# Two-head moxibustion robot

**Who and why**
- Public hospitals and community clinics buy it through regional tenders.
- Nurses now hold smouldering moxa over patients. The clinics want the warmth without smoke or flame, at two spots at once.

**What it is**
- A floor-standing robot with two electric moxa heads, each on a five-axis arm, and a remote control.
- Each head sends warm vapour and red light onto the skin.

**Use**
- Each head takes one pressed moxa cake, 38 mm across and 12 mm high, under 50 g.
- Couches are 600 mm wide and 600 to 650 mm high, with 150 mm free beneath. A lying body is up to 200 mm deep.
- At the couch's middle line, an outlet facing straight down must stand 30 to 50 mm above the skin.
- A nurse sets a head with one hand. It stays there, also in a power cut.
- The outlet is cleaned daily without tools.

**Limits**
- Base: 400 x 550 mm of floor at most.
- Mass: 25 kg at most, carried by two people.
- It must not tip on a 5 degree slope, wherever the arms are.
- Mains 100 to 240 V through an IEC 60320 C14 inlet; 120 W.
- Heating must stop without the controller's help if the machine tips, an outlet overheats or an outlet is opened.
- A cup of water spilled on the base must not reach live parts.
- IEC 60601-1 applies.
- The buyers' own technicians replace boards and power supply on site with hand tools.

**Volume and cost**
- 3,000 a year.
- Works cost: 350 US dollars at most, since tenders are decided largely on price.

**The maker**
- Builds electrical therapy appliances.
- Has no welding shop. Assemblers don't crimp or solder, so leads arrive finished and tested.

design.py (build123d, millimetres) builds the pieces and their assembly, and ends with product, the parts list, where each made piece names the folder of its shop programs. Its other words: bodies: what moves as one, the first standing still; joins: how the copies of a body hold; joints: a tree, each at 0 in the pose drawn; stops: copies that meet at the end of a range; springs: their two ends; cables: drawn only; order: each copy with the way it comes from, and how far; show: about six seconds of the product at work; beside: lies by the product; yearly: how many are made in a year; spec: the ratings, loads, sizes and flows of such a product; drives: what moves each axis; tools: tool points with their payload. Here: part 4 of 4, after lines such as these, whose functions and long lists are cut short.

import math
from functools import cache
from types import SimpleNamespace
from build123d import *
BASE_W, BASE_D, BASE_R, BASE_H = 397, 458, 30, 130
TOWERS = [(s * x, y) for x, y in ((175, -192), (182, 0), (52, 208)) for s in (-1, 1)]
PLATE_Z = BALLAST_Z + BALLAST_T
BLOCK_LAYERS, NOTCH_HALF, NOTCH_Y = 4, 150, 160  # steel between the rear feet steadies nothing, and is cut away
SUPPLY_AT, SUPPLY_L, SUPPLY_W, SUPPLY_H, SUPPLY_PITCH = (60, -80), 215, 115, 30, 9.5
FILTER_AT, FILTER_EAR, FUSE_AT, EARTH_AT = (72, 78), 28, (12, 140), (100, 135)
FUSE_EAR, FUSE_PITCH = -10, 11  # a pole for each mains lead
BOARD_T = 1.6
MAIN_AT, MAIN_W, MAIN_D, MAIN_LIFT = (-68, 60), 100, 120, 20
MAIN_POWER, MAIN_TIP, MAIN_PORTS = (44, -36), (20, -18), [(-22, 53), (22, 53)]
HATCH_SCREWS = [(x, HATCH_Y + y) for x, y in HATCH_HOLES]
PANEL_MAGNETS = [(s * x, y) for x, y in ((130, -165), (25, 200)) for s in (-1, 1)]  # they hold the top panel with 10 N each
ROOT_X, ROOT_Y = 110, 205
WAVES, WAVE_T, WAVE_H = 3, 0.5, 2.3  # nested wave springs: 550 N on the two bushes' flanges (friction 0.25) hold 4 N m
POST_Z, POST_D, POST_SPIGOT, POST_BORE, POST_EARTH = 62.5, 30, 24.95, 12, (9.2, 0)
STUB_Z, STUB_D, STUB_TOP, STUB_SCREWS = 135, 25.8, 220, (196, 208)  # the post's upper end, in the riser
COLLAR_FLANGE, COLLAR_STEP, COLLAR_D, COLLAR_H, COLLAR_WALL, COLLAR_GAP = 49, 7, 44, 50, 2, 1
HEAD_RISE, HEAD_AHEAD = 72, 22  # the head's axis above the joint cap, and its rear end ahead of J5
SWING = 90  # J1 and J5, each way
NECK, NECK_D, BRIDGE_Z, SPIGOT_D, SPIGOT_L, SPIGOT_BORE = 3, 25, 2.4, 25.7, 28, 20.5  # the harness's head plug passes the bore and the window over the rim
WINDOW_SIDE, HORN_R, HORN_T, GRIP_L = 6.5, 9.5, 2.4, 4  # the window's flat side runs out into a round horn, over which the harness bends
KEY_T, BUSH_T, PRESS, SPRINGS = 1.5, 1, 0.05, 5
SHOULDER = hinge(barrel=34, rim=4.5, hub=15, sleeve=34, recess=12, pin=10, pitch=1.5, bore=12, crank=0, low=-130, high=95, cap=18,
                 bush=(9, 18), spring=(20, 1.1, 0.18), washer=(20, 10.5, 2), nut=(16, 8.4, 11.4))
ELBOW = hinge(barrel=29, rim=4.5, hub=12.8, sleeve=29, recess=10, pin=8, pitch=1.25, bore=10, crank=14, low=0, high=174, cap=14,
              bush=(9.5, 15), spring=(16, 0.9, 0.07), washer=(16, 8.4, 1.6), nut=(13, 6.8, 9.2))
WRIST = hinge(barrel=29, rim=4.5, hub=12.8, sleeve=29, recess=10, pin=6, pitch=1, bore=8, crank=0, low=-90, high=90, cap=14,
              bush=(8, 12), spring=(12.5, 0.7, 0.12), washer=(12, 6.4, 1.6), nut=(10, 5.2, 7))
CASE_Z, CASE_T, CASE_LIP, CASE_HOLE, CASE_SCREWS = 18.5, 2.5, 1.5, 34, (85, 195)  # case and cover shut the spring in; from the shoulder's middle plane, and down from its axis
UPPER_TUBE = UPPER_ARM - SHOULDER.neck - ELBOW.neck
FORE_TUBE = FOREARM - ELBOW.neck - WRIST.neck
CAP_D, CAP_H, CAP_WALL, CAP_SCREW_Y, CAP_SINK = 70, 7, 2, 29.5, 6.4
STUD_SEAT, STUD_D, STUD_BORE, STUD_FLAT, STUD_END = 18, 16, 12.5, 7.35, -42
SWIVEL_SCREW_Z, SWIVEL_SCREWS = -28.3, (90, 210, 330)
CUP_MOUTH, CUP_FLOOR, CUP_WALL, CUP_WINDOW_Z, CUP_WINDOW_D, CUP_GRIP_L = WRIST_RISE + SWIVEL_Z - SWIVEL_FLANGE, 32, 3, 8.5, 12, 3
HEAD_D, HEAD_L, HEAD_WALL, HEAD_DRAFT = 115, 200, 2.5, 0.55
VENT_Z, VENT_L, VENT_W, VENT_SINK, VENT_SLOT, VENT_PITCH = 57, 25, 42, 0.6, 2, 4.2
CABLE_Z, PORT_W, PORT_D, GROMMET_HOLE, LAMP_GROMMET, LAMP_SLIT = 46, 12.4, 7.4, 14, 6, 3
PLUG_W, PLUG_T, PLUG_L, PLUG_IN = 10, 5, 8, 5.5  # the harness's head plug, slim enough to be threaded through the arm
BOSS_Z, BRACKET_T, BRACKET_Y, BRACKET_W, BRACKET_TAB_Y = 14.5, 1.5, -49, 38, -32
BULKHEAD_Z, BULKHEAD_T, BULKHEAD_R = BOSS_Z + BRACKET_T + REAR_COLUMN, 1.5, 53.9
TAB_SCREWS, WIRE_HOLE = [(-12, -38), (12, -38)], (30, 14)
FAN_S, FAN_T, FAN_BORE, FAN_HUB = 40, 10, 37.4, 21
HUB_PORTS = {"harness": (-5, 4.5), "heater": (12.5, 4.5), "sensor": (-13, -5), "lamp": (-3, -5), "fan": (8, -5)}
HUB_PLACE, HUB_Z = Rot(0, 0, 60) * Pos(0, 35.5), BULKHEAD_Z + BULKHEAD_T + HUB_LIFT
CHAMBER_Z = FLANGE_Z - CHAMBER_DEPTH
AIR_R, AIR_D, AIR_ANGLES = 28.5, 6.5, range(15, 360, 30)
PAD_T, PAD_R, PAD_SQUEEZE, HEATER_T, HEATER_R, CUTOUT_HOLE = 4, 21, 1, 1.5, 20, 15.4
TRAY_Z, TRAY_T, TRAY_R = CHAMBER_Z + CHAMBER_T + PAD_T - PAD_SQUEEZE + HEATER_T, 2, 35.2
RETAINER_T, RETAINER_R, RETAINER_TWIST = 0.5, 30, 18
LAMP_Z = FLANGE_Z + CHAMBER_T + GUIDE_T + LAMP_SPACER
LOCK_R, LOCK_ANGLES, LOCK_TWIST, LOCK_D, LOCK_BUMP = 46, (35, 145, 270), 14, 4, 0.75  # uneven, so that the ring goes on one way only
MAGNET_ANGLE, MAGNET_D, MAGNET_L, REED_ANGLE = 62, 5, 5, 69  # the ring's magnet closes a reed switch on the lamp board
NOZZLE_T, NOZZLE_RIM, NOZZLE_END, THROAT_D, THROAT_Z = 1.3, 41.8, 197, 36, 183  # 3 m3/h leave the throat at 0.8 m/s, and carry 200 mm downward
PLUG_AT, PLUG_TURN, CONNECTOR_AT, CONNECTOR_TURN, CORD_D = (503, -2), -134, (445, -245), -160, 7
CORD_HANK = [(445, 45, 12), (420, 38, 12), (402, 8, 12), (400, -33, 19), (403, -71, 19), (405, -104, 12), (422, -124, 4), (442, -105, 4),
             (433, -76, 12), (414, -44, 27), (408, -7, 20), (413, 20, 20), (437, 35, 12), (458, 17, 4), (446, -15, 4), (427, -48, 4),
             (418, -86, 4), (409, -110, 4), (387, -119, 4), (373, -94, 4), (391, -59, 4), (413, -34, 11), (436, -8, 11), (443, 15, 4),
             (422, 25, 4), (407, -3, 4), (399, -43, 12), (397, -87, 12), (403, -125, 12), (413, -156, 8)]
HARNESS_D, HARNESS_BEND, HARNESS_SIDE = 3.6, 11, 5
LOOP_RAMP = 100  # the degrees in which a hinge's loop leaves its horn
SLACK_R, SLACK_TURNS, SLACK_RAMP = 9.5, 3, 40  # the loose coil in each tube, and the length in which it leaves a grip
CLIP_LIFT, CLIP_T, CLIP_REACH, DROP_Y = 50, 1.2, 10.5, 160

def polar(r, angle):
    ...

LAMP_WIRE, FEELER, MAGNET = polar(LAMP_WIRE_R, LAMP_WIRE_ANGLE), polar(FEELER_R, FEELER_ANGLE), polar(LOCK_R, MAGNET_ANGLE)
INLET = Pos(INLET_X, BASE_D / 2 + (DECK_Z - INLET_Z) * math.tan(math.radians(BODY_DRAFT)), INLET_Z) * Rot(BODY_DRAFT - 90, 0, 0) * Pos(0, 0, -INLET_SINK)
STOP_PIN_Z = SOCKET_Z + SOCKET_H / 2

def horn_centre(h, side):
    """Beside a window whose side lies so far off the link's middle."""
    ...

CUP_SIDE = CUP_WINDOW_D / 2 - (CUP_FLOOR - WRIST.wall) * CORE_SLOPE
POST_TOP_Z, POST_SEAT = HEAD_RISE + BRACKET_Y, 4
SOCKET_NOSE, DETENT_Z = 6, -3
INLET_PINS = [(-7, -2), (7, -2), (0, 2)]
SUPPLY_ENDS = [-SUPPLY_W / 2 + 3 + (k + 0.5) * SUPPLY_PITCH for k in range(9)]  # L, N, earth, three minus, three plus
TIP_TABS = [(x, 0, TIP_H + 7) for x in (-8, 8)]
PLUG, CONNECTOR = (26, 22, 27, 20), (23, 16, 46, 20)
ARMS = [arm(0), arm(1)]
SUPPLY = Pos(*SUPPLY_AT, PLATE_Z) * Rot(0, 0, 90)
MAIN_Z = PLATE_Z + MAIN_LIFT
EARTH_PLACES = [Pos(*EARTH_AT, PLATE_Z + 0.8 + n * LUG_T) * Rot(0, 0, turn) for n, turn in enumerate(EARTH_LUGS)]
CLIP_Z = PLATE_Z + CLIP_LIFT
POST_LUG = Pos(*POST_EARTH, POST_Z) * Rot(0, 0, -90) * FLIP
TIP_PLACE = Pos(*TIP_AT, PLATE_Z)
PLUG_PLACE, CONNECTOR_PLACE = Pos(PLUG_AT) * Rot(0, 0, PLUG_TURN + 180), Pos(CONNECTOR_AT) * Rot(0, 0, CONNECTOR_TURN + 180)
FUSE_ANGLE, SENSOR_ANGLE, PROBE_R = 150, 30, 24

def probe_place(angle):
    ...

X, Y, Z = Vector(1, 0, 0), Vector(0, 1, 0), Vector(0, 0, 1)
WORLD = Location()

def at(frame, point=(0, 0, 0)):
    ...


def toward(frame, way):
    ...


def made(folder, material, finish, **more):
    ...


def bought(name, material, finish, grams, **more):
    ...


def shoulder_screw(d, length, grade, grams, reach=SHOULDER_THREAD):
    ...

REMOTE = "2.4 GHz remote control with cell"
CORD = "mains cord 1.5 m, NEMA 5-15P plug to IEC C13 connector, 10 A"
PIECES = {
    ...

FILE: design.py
    "Shell screw": {"bought": "ISO10642 M3x8"},
    "Nose insert": {"bought": "INSERT M3x6"},
    "Nose magnet": bought(f"neodymium magnet {MAGNET_D} x {MAGNET_L}, N42SH, 150 C", "steel", "nickel", 0.7),
    "Nozzle": made("nozzle", "copolyester", "clear"),
    "Outlet screen": bought("stainless gauze cap screen for a 38.6 tube, 0.3 mm mesh, 50% open", "stainless steel", "stainless steel", 1.2),
    "Outlet guard": made("outlet_guard", "stainless steel 304", "stainless steel"),
    "Lock stud": shoulder_screw(LOCK_D, 3, "stainless", 1.3),

    "Remote": bought(REMOTE, "ABS", "white plastic", 34),
    "Remote key": bought(REMOTE, "silicone", "#f07a1e plastic", 0.2),
    "Cord plug": bought(CORD, "PVC", "white plastic", 20),
    "Plug pins": bought(CORD, "brass", "nickel", 5),
    "Cord connector": bought(CORD, "PVC", "white plastic", 24),
}

IN_AN_ARM = {"Socket bolt": 4, "Root bush": 2, "Root shim": 2, "Root wave spring": WAVES, "Riser screw": 4, "Shoulder knuckle": 2, "Elbow knuckle": 2, "Tube screw": 8,
             "Spigot grip": 5, "Case screw": len(CASE_SCREWS), "Hub standoff": 2, "Hub board screw": 2, "Bulkhead screw": 2, "Fan screw": 4, "Fan nut": 4,
             **dict.fromkeys(["Shoulder spring", "Elbow spring", "Wrist spring"], SPRINGS),
             **dict.fromkeys(["Cover screw", "Swivel screw", "Head screw", "Shell insert", "Bracket nut", "Rear column", "Front column", "Tray post",
                              "Tray nut", "Lamp spacer", "Shell spacer", "Shell screw", "Nose insert", "Lock stud"], 3)}


def every(name, count):
    return [f"{name}-{n + 1}" for n in range(count)]


def of(a, *names):
    """The copies in that arm; a name with numbers picks among them."""
    out = []
    for name, *picks in [n if isinstance(n, tuple) else (n,) for n in names]:
        count = IN_AN_ARM.get(name, 1)
        out += [f"{('Silver', 'Green')[a.k]} {name}-1"] if name.islower() else [f"{name}-{a.k * count + n + 1}" for n in picks or range(count)]
    return out


def pivot(name):
    return [f"{name} {part}" for part in ("pin", "lining", "sleeve", "washer", "spring", "nut washer", "nut", "pin cap")]


def bodies(a):
    return {f"{a.side} post": of(a, "Post", "Root stop pin", "Root shim", "Root wave spring", "Root circlip", "Post earth terminal", "Post earth screw",
                                 "Riser", "Root collar", "Riser screw", "Spring anchor", "Balance spring", "Spring case", "Case screw", "Spring cover", "Cover screw",
                                 ("Shoulder knuckle", 0), *pivot("Shoulder"), ("Spigot grip", 0)),
            f"{a.side} upper arm": of(a, ("Shoulder knuckle", 1), "Shoulder bush", "Shoulder nut cap", "Spring pin", "Upper tube", ("Elbow knuckle", 0), *pivot("Elbow"),
                                      ("Tube screw", 0, 1, 2, 3), ("Spigot grip", 1, 2)),
            f"{a.side} forearm": of(a, ("Elbow knuckle", 1), "Elbow bush", "Elbow nut cap", "Forearm tube", "Wrist knuckle", *pivot("Wrist"),
                                    ("Tube screw", 4, 5, 6, 7), ("Spigot grip", 3, 4)),
            f"{a.side} wrist": of(a, "Wrist cup", "Wrist bush", "Wrist nut cap", "Cup grip", "Swivel plate", "Swivel screw", "Swivel lining", "Swivel bush"),
            f"{a.side} head": of(a, "Swivel stud", "Swivel stop pin", "Swivel washer", "Swivel spring", "Swivel nut", "Stud sleeve", "Head carrier", "Joint cap", "Joint cap screw", "Head screw", "rear shell",
                                 "front shell", "nose ring", "Shell insert", "Dust mesh", "Head bracket", "Bracket nut", "Harness socket", "Harness plug", "Hub standoff", "Hub board",
                                 "Hub board screw", "Rear column", "Bulkhead", "Bulkhead seal", "Bulkhead grommet", "Bulkhead screw", "Fan frame", "Fan screw", "Fan nut", "Front column",
                                 "Chamber", "Insulating pad", "Heater", "Thermal cut-out", "Thermal fuse", "Tray thermistor", "Heater tray", "Tray post", "Tray nut",
                                 "Cake box", "Moxa cake", "Cake lid", "Cake retainer", "Cake knob", "Knob screw", "Flow guide", "Chamber seal", "Guide grommet", "Lamp spacer",
                                 "Lamp board", "Outlet thermistor", "Shell spacer", "Shell screw", "Nose insert", "Nose magnet", "Nozzle", "Outlet screen", "Outlet guard", "Lock stud"),
            f"{a.side} fan rotor": of(a, "Fan rotor")}


HALVES = {"Shoulder": (("Shoulder knuckle", 0), ("Shoulder knuckle", 1)), "Elbow": (("Elbow knuckle", 0), ("Elbow knuckle", 1)), "Wrist": ("Wrist knuckle", "Wrist cup")}
SPIGOTS = [*HALVES["Shoulder"], *HALVES["Elbow"], "Wrist knuckle"]
GRIPS = {half: ("Spigot grip", n) for n, half in enumerate(SPIGOTS)} | {"Wrist cup": "Cup grip"}


def joins(a):
    pairs = [("Root bush", "Root socket", "press"), ("Root stop pin", "Post", "press"), ("Root circlip", "Post", "snap"),
             ("Swivel stop pin", "Head carrier", "press"), ("Swivel bush", "Swivel plate", "press"), ("Swivel lining", "Swivel plate", "glue"),
             ("Swivel stud", "Head carrier", "press"), ("Stud sleeve", "Swivel stud", "press"), ("Guide grommet", "Flow guide", "snap"),
             ("Swivel nut", "Swivel stud", "glue"),  # thread locker: the cup has no room for a locknut
             ("Root collar", "Riser", "glue"), ("Outlet screen", "Nozzle", "press"), *[(grip, half, "press") for half, grip in GRIPS.items()],
             ("Shell insert", "rear shell", "press"), ("Nose insert", "nose ring", "press"),  # knurled, and melted in
             ("Bracket nut", "Head bracket", "press"), ("Hub standoff", "Bulkhead", "press"),  # clinched
             ("Dust mesh", "rear shell", "glue"), ("Harness socket", "Head bracket", "snap"), ("Harness plug", "Harness socket", "snap"), ("Bulkhead grommet", "Bulkhead", "snap"),
             ("Bulkhead seal", "Bulkhead", "snap"), ("Chamber seal", "Flow guide", "snap"), ("Outlet thermistor", "Lamp board", "solder"), ("Nose magnet", "nose ring", "glue"),
             ("Thermal cut-out", "Heater tray", "glue"), ("Thermal fuse", "Heater tray", "glue"), ("Tray thermistor", "Heater tray", "glue"),  # silicone for 200 C
             ("Tray post", "Cake retainer", "snap"),  # a bayonet: the retainer springs up onto the cone of each post
             ("Cake retainer", "Cake box", "clamp"),
             ("Lock stud", "front shell", "snap")]  # a bayonet with detents
    for name, (near, far) in HALVES.items():
        pairs += [(f"{name} pin", near, "press"), (f"{name} lining", near, "glue"), (f"{name} pin cap", near, "snap"), (f"{name} bush", far, "press"), (f"{name} nut cap", far, "snap")]
    return [[copy, *of(a, host), how] for name, host, how in pairs for copy in of(a, name)]


def setting(a, **angles):
    """Joint values that bring the arm to those angles from upright and straight."""
    drawn = dict(zip(("root", "shoulder", "elbow", "tilt", "swivel"), a.angles))
    return {f"{a.side} {name}": angle - drawn[name] for name, angle in angles.items()}


def axes(a):
    """Name, the two bodies, frame, axis, limits, the friction pair, the stop pairs, and the pose in which it has all its range."""
    lugs = {name: [of(a, *halves)] * 2 for name, halves in HALVES.items()}
    return [("root", "base", "post", a.root * Pos(0, 0, BASE_H), Z, (-SWING, SWING), of(a, ("Root shim", 0), ("Root bush", 1)), [of(a, "Root stop pin", "Root socket")] * 2, setting(a, elbow=0, shoulder=0)),
            ("shoulder", "post", "upper arm", a.shoulder, X, (SHOULDER.low, SHOULDER.high), of(a, "Shoulder lining", HALVES["Shoulder"][1]), lugs["Shoulder"], setting(a, elbow=15, root=0, tilt=75)),
            ("elbow", "upper arm", "forearm", a.elbow, X, (ELBOW.low, ELBOW.high), of(a, "Elbow lining", HALVES["Elbow"][1]), lugs["Elbow"], setting(a, shoulder=-75, tilt=-45)),
            ("tilt", "forearm", "wrist", a.wrist, X, (WRIST.low, WRIST.high), of(a, "Wrist lining", "Wrist cup"), lugs["Wrist"], setting(a, elbow=90)),
            ("swivel", "wrist", "head", a.swivel, Z, (-SWING, SWING), of(a, "Swivel lining", "Head carrier"),
             [of(a, "Swivel stop pin", "Swivel plate")] * 2, setting(a, elbow=60))]


def joints(a):
    out = [{"name": f"{a.side} {name}", "type": "hinge", "on": on if on == "base" else f"{a.side} {on}", "moves": f"{a.side} {moves}", "at": at(frame), "axis": toward(frame, axis),
            "range": [end - drawn for end in ends], "holds_by": friction, "after": after}
           for (name, on, moves, frame, axis, ends, friction, _, after), drawn in zip(axes(a), a.angles)]
    return out + [{"name": f"{a.side} fan", "type": "hinge", "on": f"{a.side} head", "moves": f"{a.side} fan rotor", "at": at(a.fan, (0, 0, FAN_T / 2)), "axis": toward(a.fan, Z)}]


def stops(a):
    return [{"joint": f"{a.side} {name}", "at": end - drawn, "between": pair}
            for (name, _, _, _, _, ends, _, pairs, _), drawn in zip(axes(a), a.angles) for end, pair in zip(ends, pairs)]


def put(copies, frame=WORLD, way=None, travel=0, **more):
    return {"put": copies, **({"from": toward(frame, way), "travel": travel} if way is not None else {}), **more}


def group(name, *steps):
    return {"group": name, "steps": list(steps)}


def root_steps(a):
    return [group(f"{a.side} root", put(of(a, "Root socket")), put(of(a, ("Root bush", 0)), a.post, Z, 20), put(of(a, ("Root bush", 1)), a.post, -Z, 20), put(of(a, "Post"), a.post, Z, 65),
                  *[put(of(a, name), a.post, -Z, 12) for name in (("Root shim", 0), *[("Root wave spring", n) for n in reversed(range(WAVES))], ("Root shim", 1),
                                                                  "Root circlip", "Post earth terminal", "Post earth screw")],
                  put(of(a, "Root stop pin"), a.post, Y, 20)),
            put([f"@{a.side} root"], WORLD, Y, 50), put(of(a, "Socket bolt"), WORLD, -Y, 20)]


def arm_steps(a):
    """Each link is built on the harness, piece by piece, plug first; the harness is wound round each sleeve before its hinge is shut."""
    def plug(copies, frame, screws, first, travel=SPIGOT_L + 10):
        return [put(copies, frame, Z, travel), put(of(a, (screws, first, first + 1)), frame, Y, 15)]

    def near_half(name, frame, link, screws, first):
        near = HALVES[name][0]
        return [group(f"{a.side} {name.lower()}", put(of(a, near)), put(of(a, f"{name} pin"), frame, X, 55), put(of(a, f"{name} pin cap"), frame, X, 10), put(of(a, GRIPS[near]), frame, -Z, 10)),
                *plug([f"@{a.side} {name.lower()}"], link, screws, first)]

    def far_half(name, link, *steps):
        far = HALVES[name][1]
        stack = [f"{name} washer", *[(f"{name} spring", n) for n in range(SPRINGS)], f"{name} nut washer", f"{name} nut", f"{name} nut cap"]
        return [group(f"{a.side} {name.lower()} link", put(of(a, far)), put(of(a, f"{name} bush"), link, -X, 20), put(of(a, GRIPS[far]), link, Z, 30), *steps),
                *[put(copies, link, -X, 60) for copies in (of(a, f"{name} lining"), of(a, f"{name} sleeve"), [f"@{a.side} {name.lower()} link"], *[of(a, part) for part in stack])]]

    return [group(f"{a.side} riser", put(of(a, "Riser")), put(of(a, "Root collar"), a.post, -Z, COLLAR_H)),
            *plug([f"@{a.side} riser"], a.post, "Riser screw", 0, STUB_TOP - BASE_H + 10), *near_half("Shoulder", a.shoulder, a.post, "Riser screw", 2),
            *far_half("Shoulder", a.upper, *plug(of(a, "Upper tube"), a.upper, "Tube screw", 0), *near_half("Elbow", a.elbow, a.upper, "Tube screw", 2)),
            *[put(of(a, name), a.post, -X, 45) for name in ("Spring case", "Case screw", "Spring pin", "Spring anchor")],
            put(of(a, "Balance spring"), path=[toward(a.balance, 5 * Z), toward(a.balance, 12 * Y), toward(a.balance, -30 * X)]),
            *[put(of(a, name), a.post, -X, 25) for name in ("Spring cover", "Cover screw")],
            *far_half("Elbow", a.fore, *plug(of(a, "Forearm tube"), a.fore, "Tube screw", 4), *near_half("Wrist", a.wrist, a.fore, "Tube screw", 6)), *far_half("Wrist", a.cup),
            group(f"{a.side} swivel", put(of(a, "Head carrier")), put(of(a, "Swivel stud"), a.carrier, Z, 35),
                  *[put(of(a, name), a.carrier, -Z, 30) for name in ("Swivel stop pin", "Swivel lining", "Swivel plate", "Swivel bush", "Swivel washer", "Swivel spring", "Swivel nut", "Stud sleeve")],
                  put(of(a, "Joint cap"), a.carrier, Z, 40), put(of(a, "Joint cap screw"), a.carrier, Z, 20))]


def head_steps(a):
    def fit(name, way=Z, travel=25):
        return put([f"@{a.side} {name[1:]}"] if name[0] == "@" else of(a, name), a.head, way, travel)

    def twist(angle):
        return {"at": at(a.head), "axis": toward(a.head, Z), "angle": angle}

    return [group(f"{a.side} bracket", put(of(a, "Head bracket")), fit("Bracket nut", Y, 8)),
            group(f"{a.side} blower", put(of(a, "Bulkhead")), fit("Hub standoff", -Z, 12), fit("Bulkhead seal", Z, 12), fit("Bulkhead grommet", -Z, 10),
                  put(of(a, "Fan frame", "Fan rotor"), a.head, -Z, 20), fit("Fan screw", -Z), fit("Fan nut"), fit("Hub board"), fit("Hub board screw")),
            group(f"{a.side} heater", put(of(a, "Heater tray")), fit("Tray post"), *[fit(name, -Z) for name in ("Thermal fuse", "Tray thermistor", "Heater", "Thermal cut-out", "Insulating pad")],
                  fit("Chamber", -Z, 55), fit("Tray nut", -Z)),
            group(f"{a.side} lamp", put(of(a, "Lamp board")), fit("Outlet thermistor", -Z, 10)),
            group(f"{a.side} head", put(of(a, "rear shell")), fit("Shell insert", Z, 80), put(of(a, "Dust mesh"), path=[toward(a.head, -8 * X), toward(a.head, 50 * Z)]),
                  fit("@bracket", Z, 75), fit("Harness socket", -Y, 20), fit("Rear column", Z, 80), fit("@blower", Z, 30), fit("Bulkhead screw"), fit("Front column"), fit("@heater", Z, 60), fit("Flow guide"),
                  fit("Lamp spacer"), fit("Guide grommet", Z, 10), fit("Chamber seal"), fit("@lamp"), fit("Shell spacer"), fit("front shell", Z, 105), fit("Shell screw")),
            # The harness's plug has come through arm, stud and joint cap by now
            group(f"{a.side} head on its swivel", put([f"@{a.side} head"]), fit("Harness plug", -Y, 15), fit("@swivel", -Y), fit("Head screw", -Y, 50)),
            put([f"@{a.side} head on its swivel"], a.swivel, Z, 30), *[put(of(a, ("Swivel screw", n)), a.swivel, Vector(polar(1, t)), 14) for n, t in enumerate(SWIVEL_SCREWS)],
            group(f"{a.side} lid", put(of(a, "Cake retainer")), fit("Cake knob", Z, 10), fit("Cake lid", -Z, 20), fit("Knob screw", -Z, 25)),
            group(f"{a.side} cartridge", put(of(a, "Cake box")), fit("Moxa cake"), fit("@lid")),
            put([f"@{a.side} cartridge"], a.head, Z, 60, turn=twist(RETAINER_TWIST)),
            group(f"{a.side} nozzle", put(of(a, "Nozzle")), fit("Outlet screen", -Z, 15)),
            group(f"{a.side} nose", put(of(a, "nose ring")), fit("Nose insert", -Z, 12), fit("Nose magnet", -Z, 12), fit("@nozzle", -Z, 25), fit("Outlet guard", -Z, 12), fit("Lock stud", -Z, 12)),
            put([f"@{a.side} nose"], a.head, Z, 15, turn=twist(-LOCK_TWIST))]


ORDER = [put(["Bottom tray-1"]),
         group("ballast", put(["Ballast plate-1"]), put(["Power supply-1"], WORLD, Z, 20), put(every("Supply washer", 4), WORLD, -Z, 10), put(every("Supply screw", 4), WORLD, -Z, 20)),
         put(["@ballast"], WORLD, Z, 90), put(every("Foot", 4) + every("Foot washer", 4), WORLD, -Z, 10), put(every("Foot screw", 4), WORLD, -Z, 50),
         *[put([layer], WORLD, Z, 70) for layer in every("Front ballast", BLOCK_LAYERS)], put(every("Ballast screw", 2), WORLD, Z, 40),
         put(["Tip switch-1", "Tip plunger-1"], WORLD, Z, 70), put(every("Tip switch screw", 2), WORLD, Z, 30),
         put(["Frame-1"], WORLD, Z, 70), put(every("Frame bolt", 4), WORLD, Z, 80), *root_steps(ARMS[0]), *root_steps(ARMS[1]),
         *[put(copies, WORLD, Z, 40) for copies in (["Mains filter-1", "Fuse holder-1"], every("Filter screw", 3), ["Earth washer-1"], *[[lug] for lug in every("Earth terminal", 4)],
                                                    ["Earth lock washer-1"], ["Earth screw-1"], every("Main standoff", 4), ["Main board-1"], every("Main board screw", 4),
                                                    every("Clip standoff", 2), every("Harness clip", 2), every("Clip screw", 2))],
         put(["Base body-1"], WORLD, Z, 185), put(["Mains inlet-1", "Inlet pins-1"], INLET, Z, 30), put(every("Body screw", len(TOWERS)), WORLD, -Z, 100),
         put(every("Hatch insert", len(HATCH_SCREWS)), WORLD, Z, 30), put(every("Panel magnet", len(PANEL_MAGNETS)), WORLD, Z, 10),
         *[step for a in ARMS for step in arm_steps(a) + head_steps(a)],
         # The harnesses are plugged into the main board through the open hatch
         *[put(copies, WORLD, Z, 30) for copies in (["Hatch gasket-1"], ["Hatch-1"], every("Hatch screw", len(HATCH_SCREWS)))],
         group("panel", put(["Top panel-1"]), put(every("Panel keeper", len(PANEL_MAGNETS)), WORLD, -Z, 10)),
         put(["@panel"], path=[toward(WORLD, 10 * Z), toward(WORLD, -(BASE_D + 10) * Y)]),
         put(["Remote-1", "Remote key-1"], WORLD, Z, 20), put(["Cord plug-1", "Plug pins-1", "Cord connector-1"], WORLD, Z, 30)]


def spot(body, frame, point, way):
    return [body, at(frame, point), toward(frame, Vector(way).normalized())]


def run(body, frame, corners, radius):
    """A cable's points along straight runs that are joined by bends of that radius."""
    corners = [Vector(c) for c in corners]
    out = [spot(body, frame, corners[0], corners[1] - corners[0])]
    for before, here, after in zip(corners, corners[1:], corners[2:]):
        come, go = (here - before).normalized(), (after - here).normalized()
        reach = radius * math.tan(math.radians(come.get_angle(go)) / 2)
        out += [spot(body, frame, here - come * reach, come), spot(body, frame, here + go * reach, go)]
    return out + [spot(body, frame, corners[-1], corners[-1] - corners[-2])]


def hinge_loop(near, far, frame, h, angle):
    """From grip to grip: over the near half's horn, in a loose helix of two turns and more round the sleeve, and out over the far half's horn.
    The helix winds tighter as the hinge's angle grows, and is cut midway between too tight at one stop and too full at the other."""
    cup, half = h is WRIST, HARNESS_D / 2
    sides = (h.crank + WINDOW_SIDE, CUP_SIDE if cup else h.crank + WINDOW_SIDE)
    levels = (HARNESS_SIDE, -CUP_WINDOW_Z if cup else -HARNESS_SIDE)
    horns = [horn_centre(h, side) for side in sides]
    starts, ends = [math.atan2(c.Y, c.X) for c in horns], [c.length - HORN_R - half - 0.2 for c in horns]
    least, wrap, most = (math.radians(180 + 720 + turn) - sum(starts) for turn in (h.low, angle, h.high))
    ramp = math.radians(LOOP_RAMP)
    length = ((h.sleeve / 2 + half) * most + (h.wall - half - 0.3) * least) / 2
    belly = (length - sum(ends) * ramp / 2) / (wrap - ramp)

    def point(t):
        r = belly + sum((end - belly) * (1 + math.cos(math.pi * min(gone / ramp, 1))) / 2 for end, gone in zip(ends, (t, wrap - t)))
        return Vector(levels[0] + (levels[1] - levels[0]) * t / wrap, r * math.sin(starts[0] + t), -r * math.cos(starts[0] + t))

    def neck(body, place, n, way):
        window, end = (levels[n], sides[n] - half - 0.4), h.neck + SPIGOT_L
        inward = [(0, h.crank, end + 1.5), (0, h.crank, end - GRIP_L), (*window, h.neck + 2), (*window, horns[n].X)]
        if cup and n:
            inward = [(levels[n], 0, CUP_FLOOR + 1.5), (levels[n], 0, CUP_FLOOR - CUP_GRIP_L)]
        return [spot(body, place, (x, y, way * z), Z) for x, y, z in inward[::-way]]

    steps = math.ceil(math.degrees(wrap) / 40)
    helix = [spot(near if 2 * n <= steps else far, frame, point(t := wrap * n / steps), point(t + 0.01) - point(t - 0.01)) for n in range(steps + 1)]
    return [*neck(near, frame, 0, -1), *helix, *neck(far, frame * Rot(angle, 0, 0), 1, 1)]


def tube_slack(body, frame, tube):
    """From grip to grip in a tube: a loose coil, which pulls straight so that the second grip is pressed in before its spigot enters the tube."""
    span, steps = tube - 2 * SPIGOT_L, 6 * SLACK_TURNS

    def point(x):
        r = SLACK_R * (1 - math.cos(math.pi * min(x, span - x, SLACK_RAMP) / SLACK_RAMP)) / 2
        return Vector(SPIGOT_L + x, *polar(r, 360 * SLACK_TURNS * x / span))

    return [spot(body, frame, point(x := span * n / steps), point(x + 0.1) - point(x - 0.1)) for n in range(1, steps)]


PORT_H = 9  # a plug's height above its board
LOOP = 2 * HARNESS_BEND + 0.5


def harness(a):
    """A finished lead, gripped on both sides of every hinge, so that it slides nowhere: each hinge winds a helix of its own,
    the root twists 280 mm of straight cable, and the swivel winds a loop under the joint cap."""
    post, upper, fore, wrist, head = (f"{a.side} {name}" for name in ("post", "upper arm", "forearm", "wrist", "head"))
    x, y = Vector(MAIN_AT).X + MAIN_PORTS[a.k][0], MAIN_AT[1] + MAIN_PORTS[a.k][1]
    root, low, high, floor = a.root.position.X, POST_Z - HARNESS_BEND + 3, CLIP_Z + CLIP_T + HARNESS_D / 2, -CAP_WALL - HARNESS_D / 2 - 0.4
    _, j2, j3, j4, _ = a.angles
    loop = [(0, 0), (-LOOP, 0), (-LOOP, LOOP), (LOOP, LOOP), (LOOP, -LOOP), (0, -LOOP), (0, -HEAD_AHEAD - CABLE_Z)]
    return [*run("base", WORLD, [(x, y, MAIN_Z + BOARD_T + PORT_H), (x, y, high), (root, DROP_Y, high), (root, DROP_Y, low), (root, ROOT_Y, low), (root, ROOT_Y, STOP_PIN_Z)], HARNESS_BEND),
            *hinge_loop(post, upper, a.shoulder, SHOULDER, j2), *tube_slack(upper, a.spigots[1], UPPER_TUBE),
            *hinge_loop(upper, fore, a.elbow, ELBOW, j3), *tube_slack(fore, a.spigots[3], FORE_TUBE),
            *hinge_loop(fore, wrist, a.wrist, WRIST, j4),
            *run(head, a.carrier, [(0, 0, STUD_END + 12), *[(*p, floor) for p in loop], (*loop[-1], POST_TOP_Z - SOCKET_NOSE + PLUG_IN - PLUG_L)], HARNESS_BEND)]


def wire(d, colour, body, frame, *corners):
    return {"d": d, "finish": f"{colour} rubber", "through": run(body, frame, corners, 3.1 * d)}


def head_wires(a):
    body, top, gap = f"{a.side} head", HUB_Z + BOARD_T + PORT_H, TRAY_Z - 2

    def lead(d, colour, port, pin, *corners, rise=8):
        """From a plug on the hub board."""
        x, y, _ = (HUB_PLACE * Pos(HUB_PORTS[port]) * Pos(pin, 0)).position
        return wire(d, colour, body, a.head, (x, y, top), (x, y, top + rise), *corners)

    def through_bulkhead(lane, high, low):
        return [(WIRE_HOLE[0] + lane[0], WIRE_HOLE[1] + lane[1], z) for z in (high, low)]

    def under_tray(hole, end):
        """Up through an air hole in the chamber's floor, to a part under the tray."""
        return [(*polar(AIR_R + 0.6, hole), CHAMBER_Z - 14), (*polar(AIR_R + 0.6, hole), gap), end]

    def probe_end(angle, along):
        return tuple((probe_place(angle) * Pos(along, 0, 2)).position)

    tabs = TRAY_Z - 20
    return [lead(HARNESS_D, "grey", "harness", 0, *through_bulkhead((0, 1), top + 12, CABLE_Z), (0, BRACKET_Y + 22, CABLE_Z), (0, BRACKET_Y + 9, CABLE_Z), rise=12),
            lead(1.5, "red", "heater", -1.25, (-6, 0, tabs - 7), (-6, 0, tabs)),
            wire(1.5, "red", body, a.head, (6, 0, tabs), (6, 0, tabs - 8), (*polar(AIR_R + 0.6, 135), tabs - 8), *under_tray(135, probe_end(FUSE_ANGLE, -4.5))[1:]),
            wire(1.5, "red", body, a.head, probe_end(FUSE_ANGLE, 4.5), (*polar(PROBE_R, 174), gap), (*polar(HEATER_R, 188), TRAY_Z - HEATER_T / 2)),
            lead(1.5, "black", "heater", 1.25, *under_tray(195, (*polar(HEATER_R, 195), TRAY_Z - HEATER_T / 2))),
            lead(0.9, "white", "sensor", -1, *under_tray(45, probe_end(SENSOR_ANGLE, 4)), rise=4),
            lead(0.9, "white", "sensor", 1, (0, 8, top + 4), *under_tray(15, probe_end(SENSOR_ANGLE, -4)), rise=4),
            lead(2.6, "grey", "lamp", 0, (*LAMP_WIRE, CHAMBER_Z - 4), (*LAMP_WIRE, LAMP_Z)),
            *[lead(0.9, colour, "fan", pin, *through_bulkhead((pin / 3, -1.8), top + 6, BULKHEAD_Z - 16), (FAN_S / 2 + 6 + pin, -FAN_S / 2 - 7, BULKHEAD_Z - 16),
                   (pin + 6, -FAN_S / 2 - 7, BULKHEAD_Z - 16), (pin, -FAN_S / 2 - 7, BULKHEAD_Z - 1), (pin, -FAN_S / 2, BULKHEAD_Z - 1), rise=6)
              for pin, colour in ((-2, "red"), (2, "black"))]]

def base_wires():
    live, neutral, earth = (tuple((INLET * Pos(x, y, -17)).position) for x, y in INLET_PINS)
    screws = [tuple((SUPPLY * Pos(SUPPLY_L / 2 - 8.5, y, SUPPLY_H - 10.5)).position) for y in SUPPLY_ENDS]
    fx, fy, z = *FILTER_AT, PLATE_Z + 13
    lugs = [[at(place, (x, 0, 2.1)) for x in (17, 25)] for place in EARTH_PLACES]
    power = (MAIN_AT[0] + MAIN_POWER[0] + 4, MAIN_AT[1] + MAIN_POWER[1], MAIN_Z + BOARD_T + 4)

    def lead(colour, *corners):
        return wire(2.4, colour, "base", WORLD, *corners)

    def onto(screw, y, high=0):
        return [(screw[0], y, screw[2] + high), screw]

    def hairpin(y, first, last):
        """90 mm of slack for the post's swing."""
        return [(first, y, z - 7), (first, y, z + 45), (last, y, z + 45), (last, y, z - 1)]

    def tip_lead(tab, pin):
        x, y, top = at(TIP_PLACE, tab)
        plug = (MAIN_AT[0] + MAIN_TIP[0] + pin, MAIN_AT[1] + MAIN_TIP[1])
        return wire(1.5, "yellow", "base", WORLD, (x, y, top), (x, y, top + 20), (*plug, top + 20), (*plug, MAIN_Z + BOARD_T + PORT_H))

    ux, uy = FUSE_AT  # each tab has 20 mm of straight lead for its receptacle
    un = uy + FUSE_PITCH  # the neutral lead's pole
    return [lead("brown", live, (live[0], 178, live[2]), (ux - 60, 160, z), (ux - 60, uy, z), (ux - 20, uy, z)),
            lead("brown", (ux + 20, uy, z), (fx - 12, uy, z), (fx - 12, fy + 24, z)),
            lead("blue", neutral, (neutral[0], 170, neutral[2]), (60, 165, z + 20), (ux - 48, 165, z + 20), (ux - 48, un, z), (ux - 20, un, z)),
            lead("blue", (ux + 20, un, z), (fx + 12, un, z), (fx + 12, fy + 24, z)),
            lead("green", earth, (earth[0], 196, earth[2]), *lugs[0][::-1]),
            lead("green", *lugs[2], (EARTH_AT[0] + 10, 85, z + 22), *onto(screws[2], 42, 14)),
            *[{"d": 2, "finish": "green rubber", "through": [*run("base", WORLD, [*lug, *slack], 6.2), spot(f"{a.side} post", a.post * POST_LUG, (12.75, 0, 1.6), -X)]}
              for a, lug, slack in zip(ARMS, lugs[1::2], ([(66, 144, z - 7), (40, 168, z - 7), *hairpin(168, -70, -94), (-96, 182, z)], [*hairpin(164, 124, 142), (122, 178, z), (121, 186, z)]))],
            lead("brown", (fx - 12, fy - 24, z), (fx - 12, fy - 31, z), *onto(screws[0], 34, 1)),
            lead("blue", (fx + 12, fy - 24, z), (fx + 12, fy - 31, z), *onto(screws[1], 34, 7)),
            lead("black", screws[5], (screws[5][0], 46, screws[5][2] + 4), (-2, 46, power[2]), (-2, power[1] + 2.5, power[2]), (power[0], power[1] + 2.5, power[2])),
            lead("red", screws[8], (screws[8][0], 39, screws[8][2] + 4), (1.5, 39, power[2] + 9), (-6, power[1] - 2.5, power[2] + 9), (power[0], power[1] - 2.5, power[2])),
            *map(tip_lead, TIP_TABS, (-1.25, 1.25))]


def cord():
    ends = [(place, (0, size[2] + size[3], size[1] / 2)) for place, size in ((PLUG_PLACE, PLUG), (CONNECTOR_PLACE, CONNECTOR))]
    points = [Vector(at(*ends[0])), *map(Vector, CORD_HANK), Vector(at(*ends[1]))]
    return [spot("base", *ends[0], Y), *[spot("base", WORLD, p, after - before) for before, p, after in zip(points, points[1:], points[2:])], spot("base", *ends[1], -Y)]


REST = {name: 0 for a in ARMS for name in setting(a, root=0, shoulder=0, elbow=0, tilt=0, swivel=0)}

product = {
    "name": "Two-head moxibustion robot",
    "yearly": 3000,
    "pieces": PIECES,
    "bodies": {"base": ["Bottom tray-1"], **bodies(ARMS[0]), **bodies(ARMS[1])},
    # The screws of feet, frame, sockets, risers, spring pins, tubes, swivel plates and heads have a locking patch
    "joins": [*[[f"Panel {part}-{n + 1}", host or f"Panel magnet-{n + 1}", how] for n in range(len(PANEL_MAGNETS))
                for part, host, how in (("magnet", "Base body-1", "glue"), ("keeper", "Top panel-1", "glue"), ("keeper", None, "magnet"))],
              ["Hatch gasket-1", "Base body-1", "glue"],
              *[[insert, "Base body-1", "press"] for insert in every("Hatch insert", len(HATCH_SCREWS))],  # knurled, and melted in
              ["Inlet pins-1", "Mains inlet-1", "press"],  # moulded in by the inlet's maker
              ["Mains inlet-1", "Base body-1", "snap"], *joins(ARMS[0]), *joins(ARMS[1])],
    "joints": joints(ARMS[0]) + joints(ARMS[1]),
    "stops": stops(ARMS[0]) + stops(ARMS[1]),
    "springs": [{"copy": of(a, "Balance spring")[0], "from": [f"{a.side} post", at(a.balance)], "to": [f"{a.side} upper arm", at(a.balance, (0, 0, a.stretch))]} for a in ARMS],
    "drives": [{"joint": f"{a.side} fan", "by": of(a, "Fan frame", "Fan rotor"), "rated": 0.001, "peak": 0.002, "speed": 36000} for a in ARMS],
    "tools": [{"on": of(a, "nose ring")[0], "at": at(a.head, (0, 0, HEAD_L)), "payload_kg": 0.05} for a in ARMS],
    # Rails: mains 100 to 240 V, 1.9 A at most, from the inlet through a fuse in each lead and the filter to the supply; earth to its own screw on the ballast, and on to the supply and both posts.
    # 24 V, 8.4 A, from the supply to J1 of the main board; 3.3 V, 1 A, from the board's converter to its radio module and the thermistor dividers.
    # Each head hangs on one eight-core harness (J2, J3) with a plug at the head's bracket: two cores of 0.34 mm2 for the heater, fused at 2.5 A behind the safety relay,
    # and six of 0.08 mm2, fused at 0.5 A, for 24 V, two switched returns, two thermistors and ground.
    # Heater, 2 A: relay K1 and a low-side MOSFET; harness, hub board, cut-out and thermal fuse. Fan, 0.05 A: low-side MOSFET; harness, hub board.
    # Lamp ring, 0.1 A at most: low-side MOSFET; harness, hub board, four-core lead. Tray and outlet thermistors: analogue inputs; harness, hub board.
    # Tip switch, 8 mA: two leads to J5, in series with K1's coil; it opens when the base leans 2 degrees any way, or is lifted.
    # Without the controller's help, K1 drops both heaters when its pulses stop, the base tips or an outlet passes 70 C, and a heater is held off while its nose ring is off.
    # The controller reads K1 only behind its contact, through a divider, and has no steady path to its gate.
    # There is no stop button: the arms have no drives, and the cord's connector cuts the mains.
    "cables": [*[{"d": HARNESS_D, "finish": "grey rubber", "through": harness(a)} for a in ARMS], *base_wires(), *head_wires(ARMS[0]), *head_wires(ARMS[1]),
               {"d": CORD_D, "finish": "white plastic", "through": cord()}],
    "order": ORDER,
    "show": [{"move": setting(ARMS[0], root=0, shoulder=-30, elbow=70, tilt=10) | setting(ARMS[1], root=0, shoulder=-30, elbow=70, tilt=10), "seconds": 1.4},
             {"move": setting(ARMS[0], root=-15, shoulder=15, elbow=15, tilt=60) | setting(ARMS[1], root=15, shoulder=15, elbow=15, tilt=60), "seconds": 1.2},
             {"light": True, "move": setting(ARMS[0], swivel=25) | setting(ARMS[1], swivel=-25) | {"left fan": 1440, "right fan": 1440}, "seconds": 1},
             {"move": setting(ARMS[0], root=-5, tilt=50, swivel=-15) | setting(ARMS[1], root=5, tilt=50, swivel=15) | {"left fan": 2880, "right fan": 2880}, "seconds": 1},
             {"move": REST, "seconds": 1.6}],
    "beside": ["Remote-1", "Remote key-1", "Cord plug-1", "Plug pins-1", "Cord connector-1"],
    "spec": {"grams": 24500,
             "volts": 230, "watts": 120, "hot": {"Heater-1": 140, "Heater-2": 140},
             "flows": [{"of": "air", "bar": 0, "in": at(a.head, (HEAD_D / 2 - 6, 0, VENT_Z)), "out": at(a.head, (0, 0, THROAT_Z - 3)), "bore": 4} for a in ARMS],
             "loads": [{"joint": f"left {name}", "newton_metres": torque} for name, torque in (("shoulder", 12), ("elbow", 6), ("tilt", 1.5), ("swivel", 1))]},
}
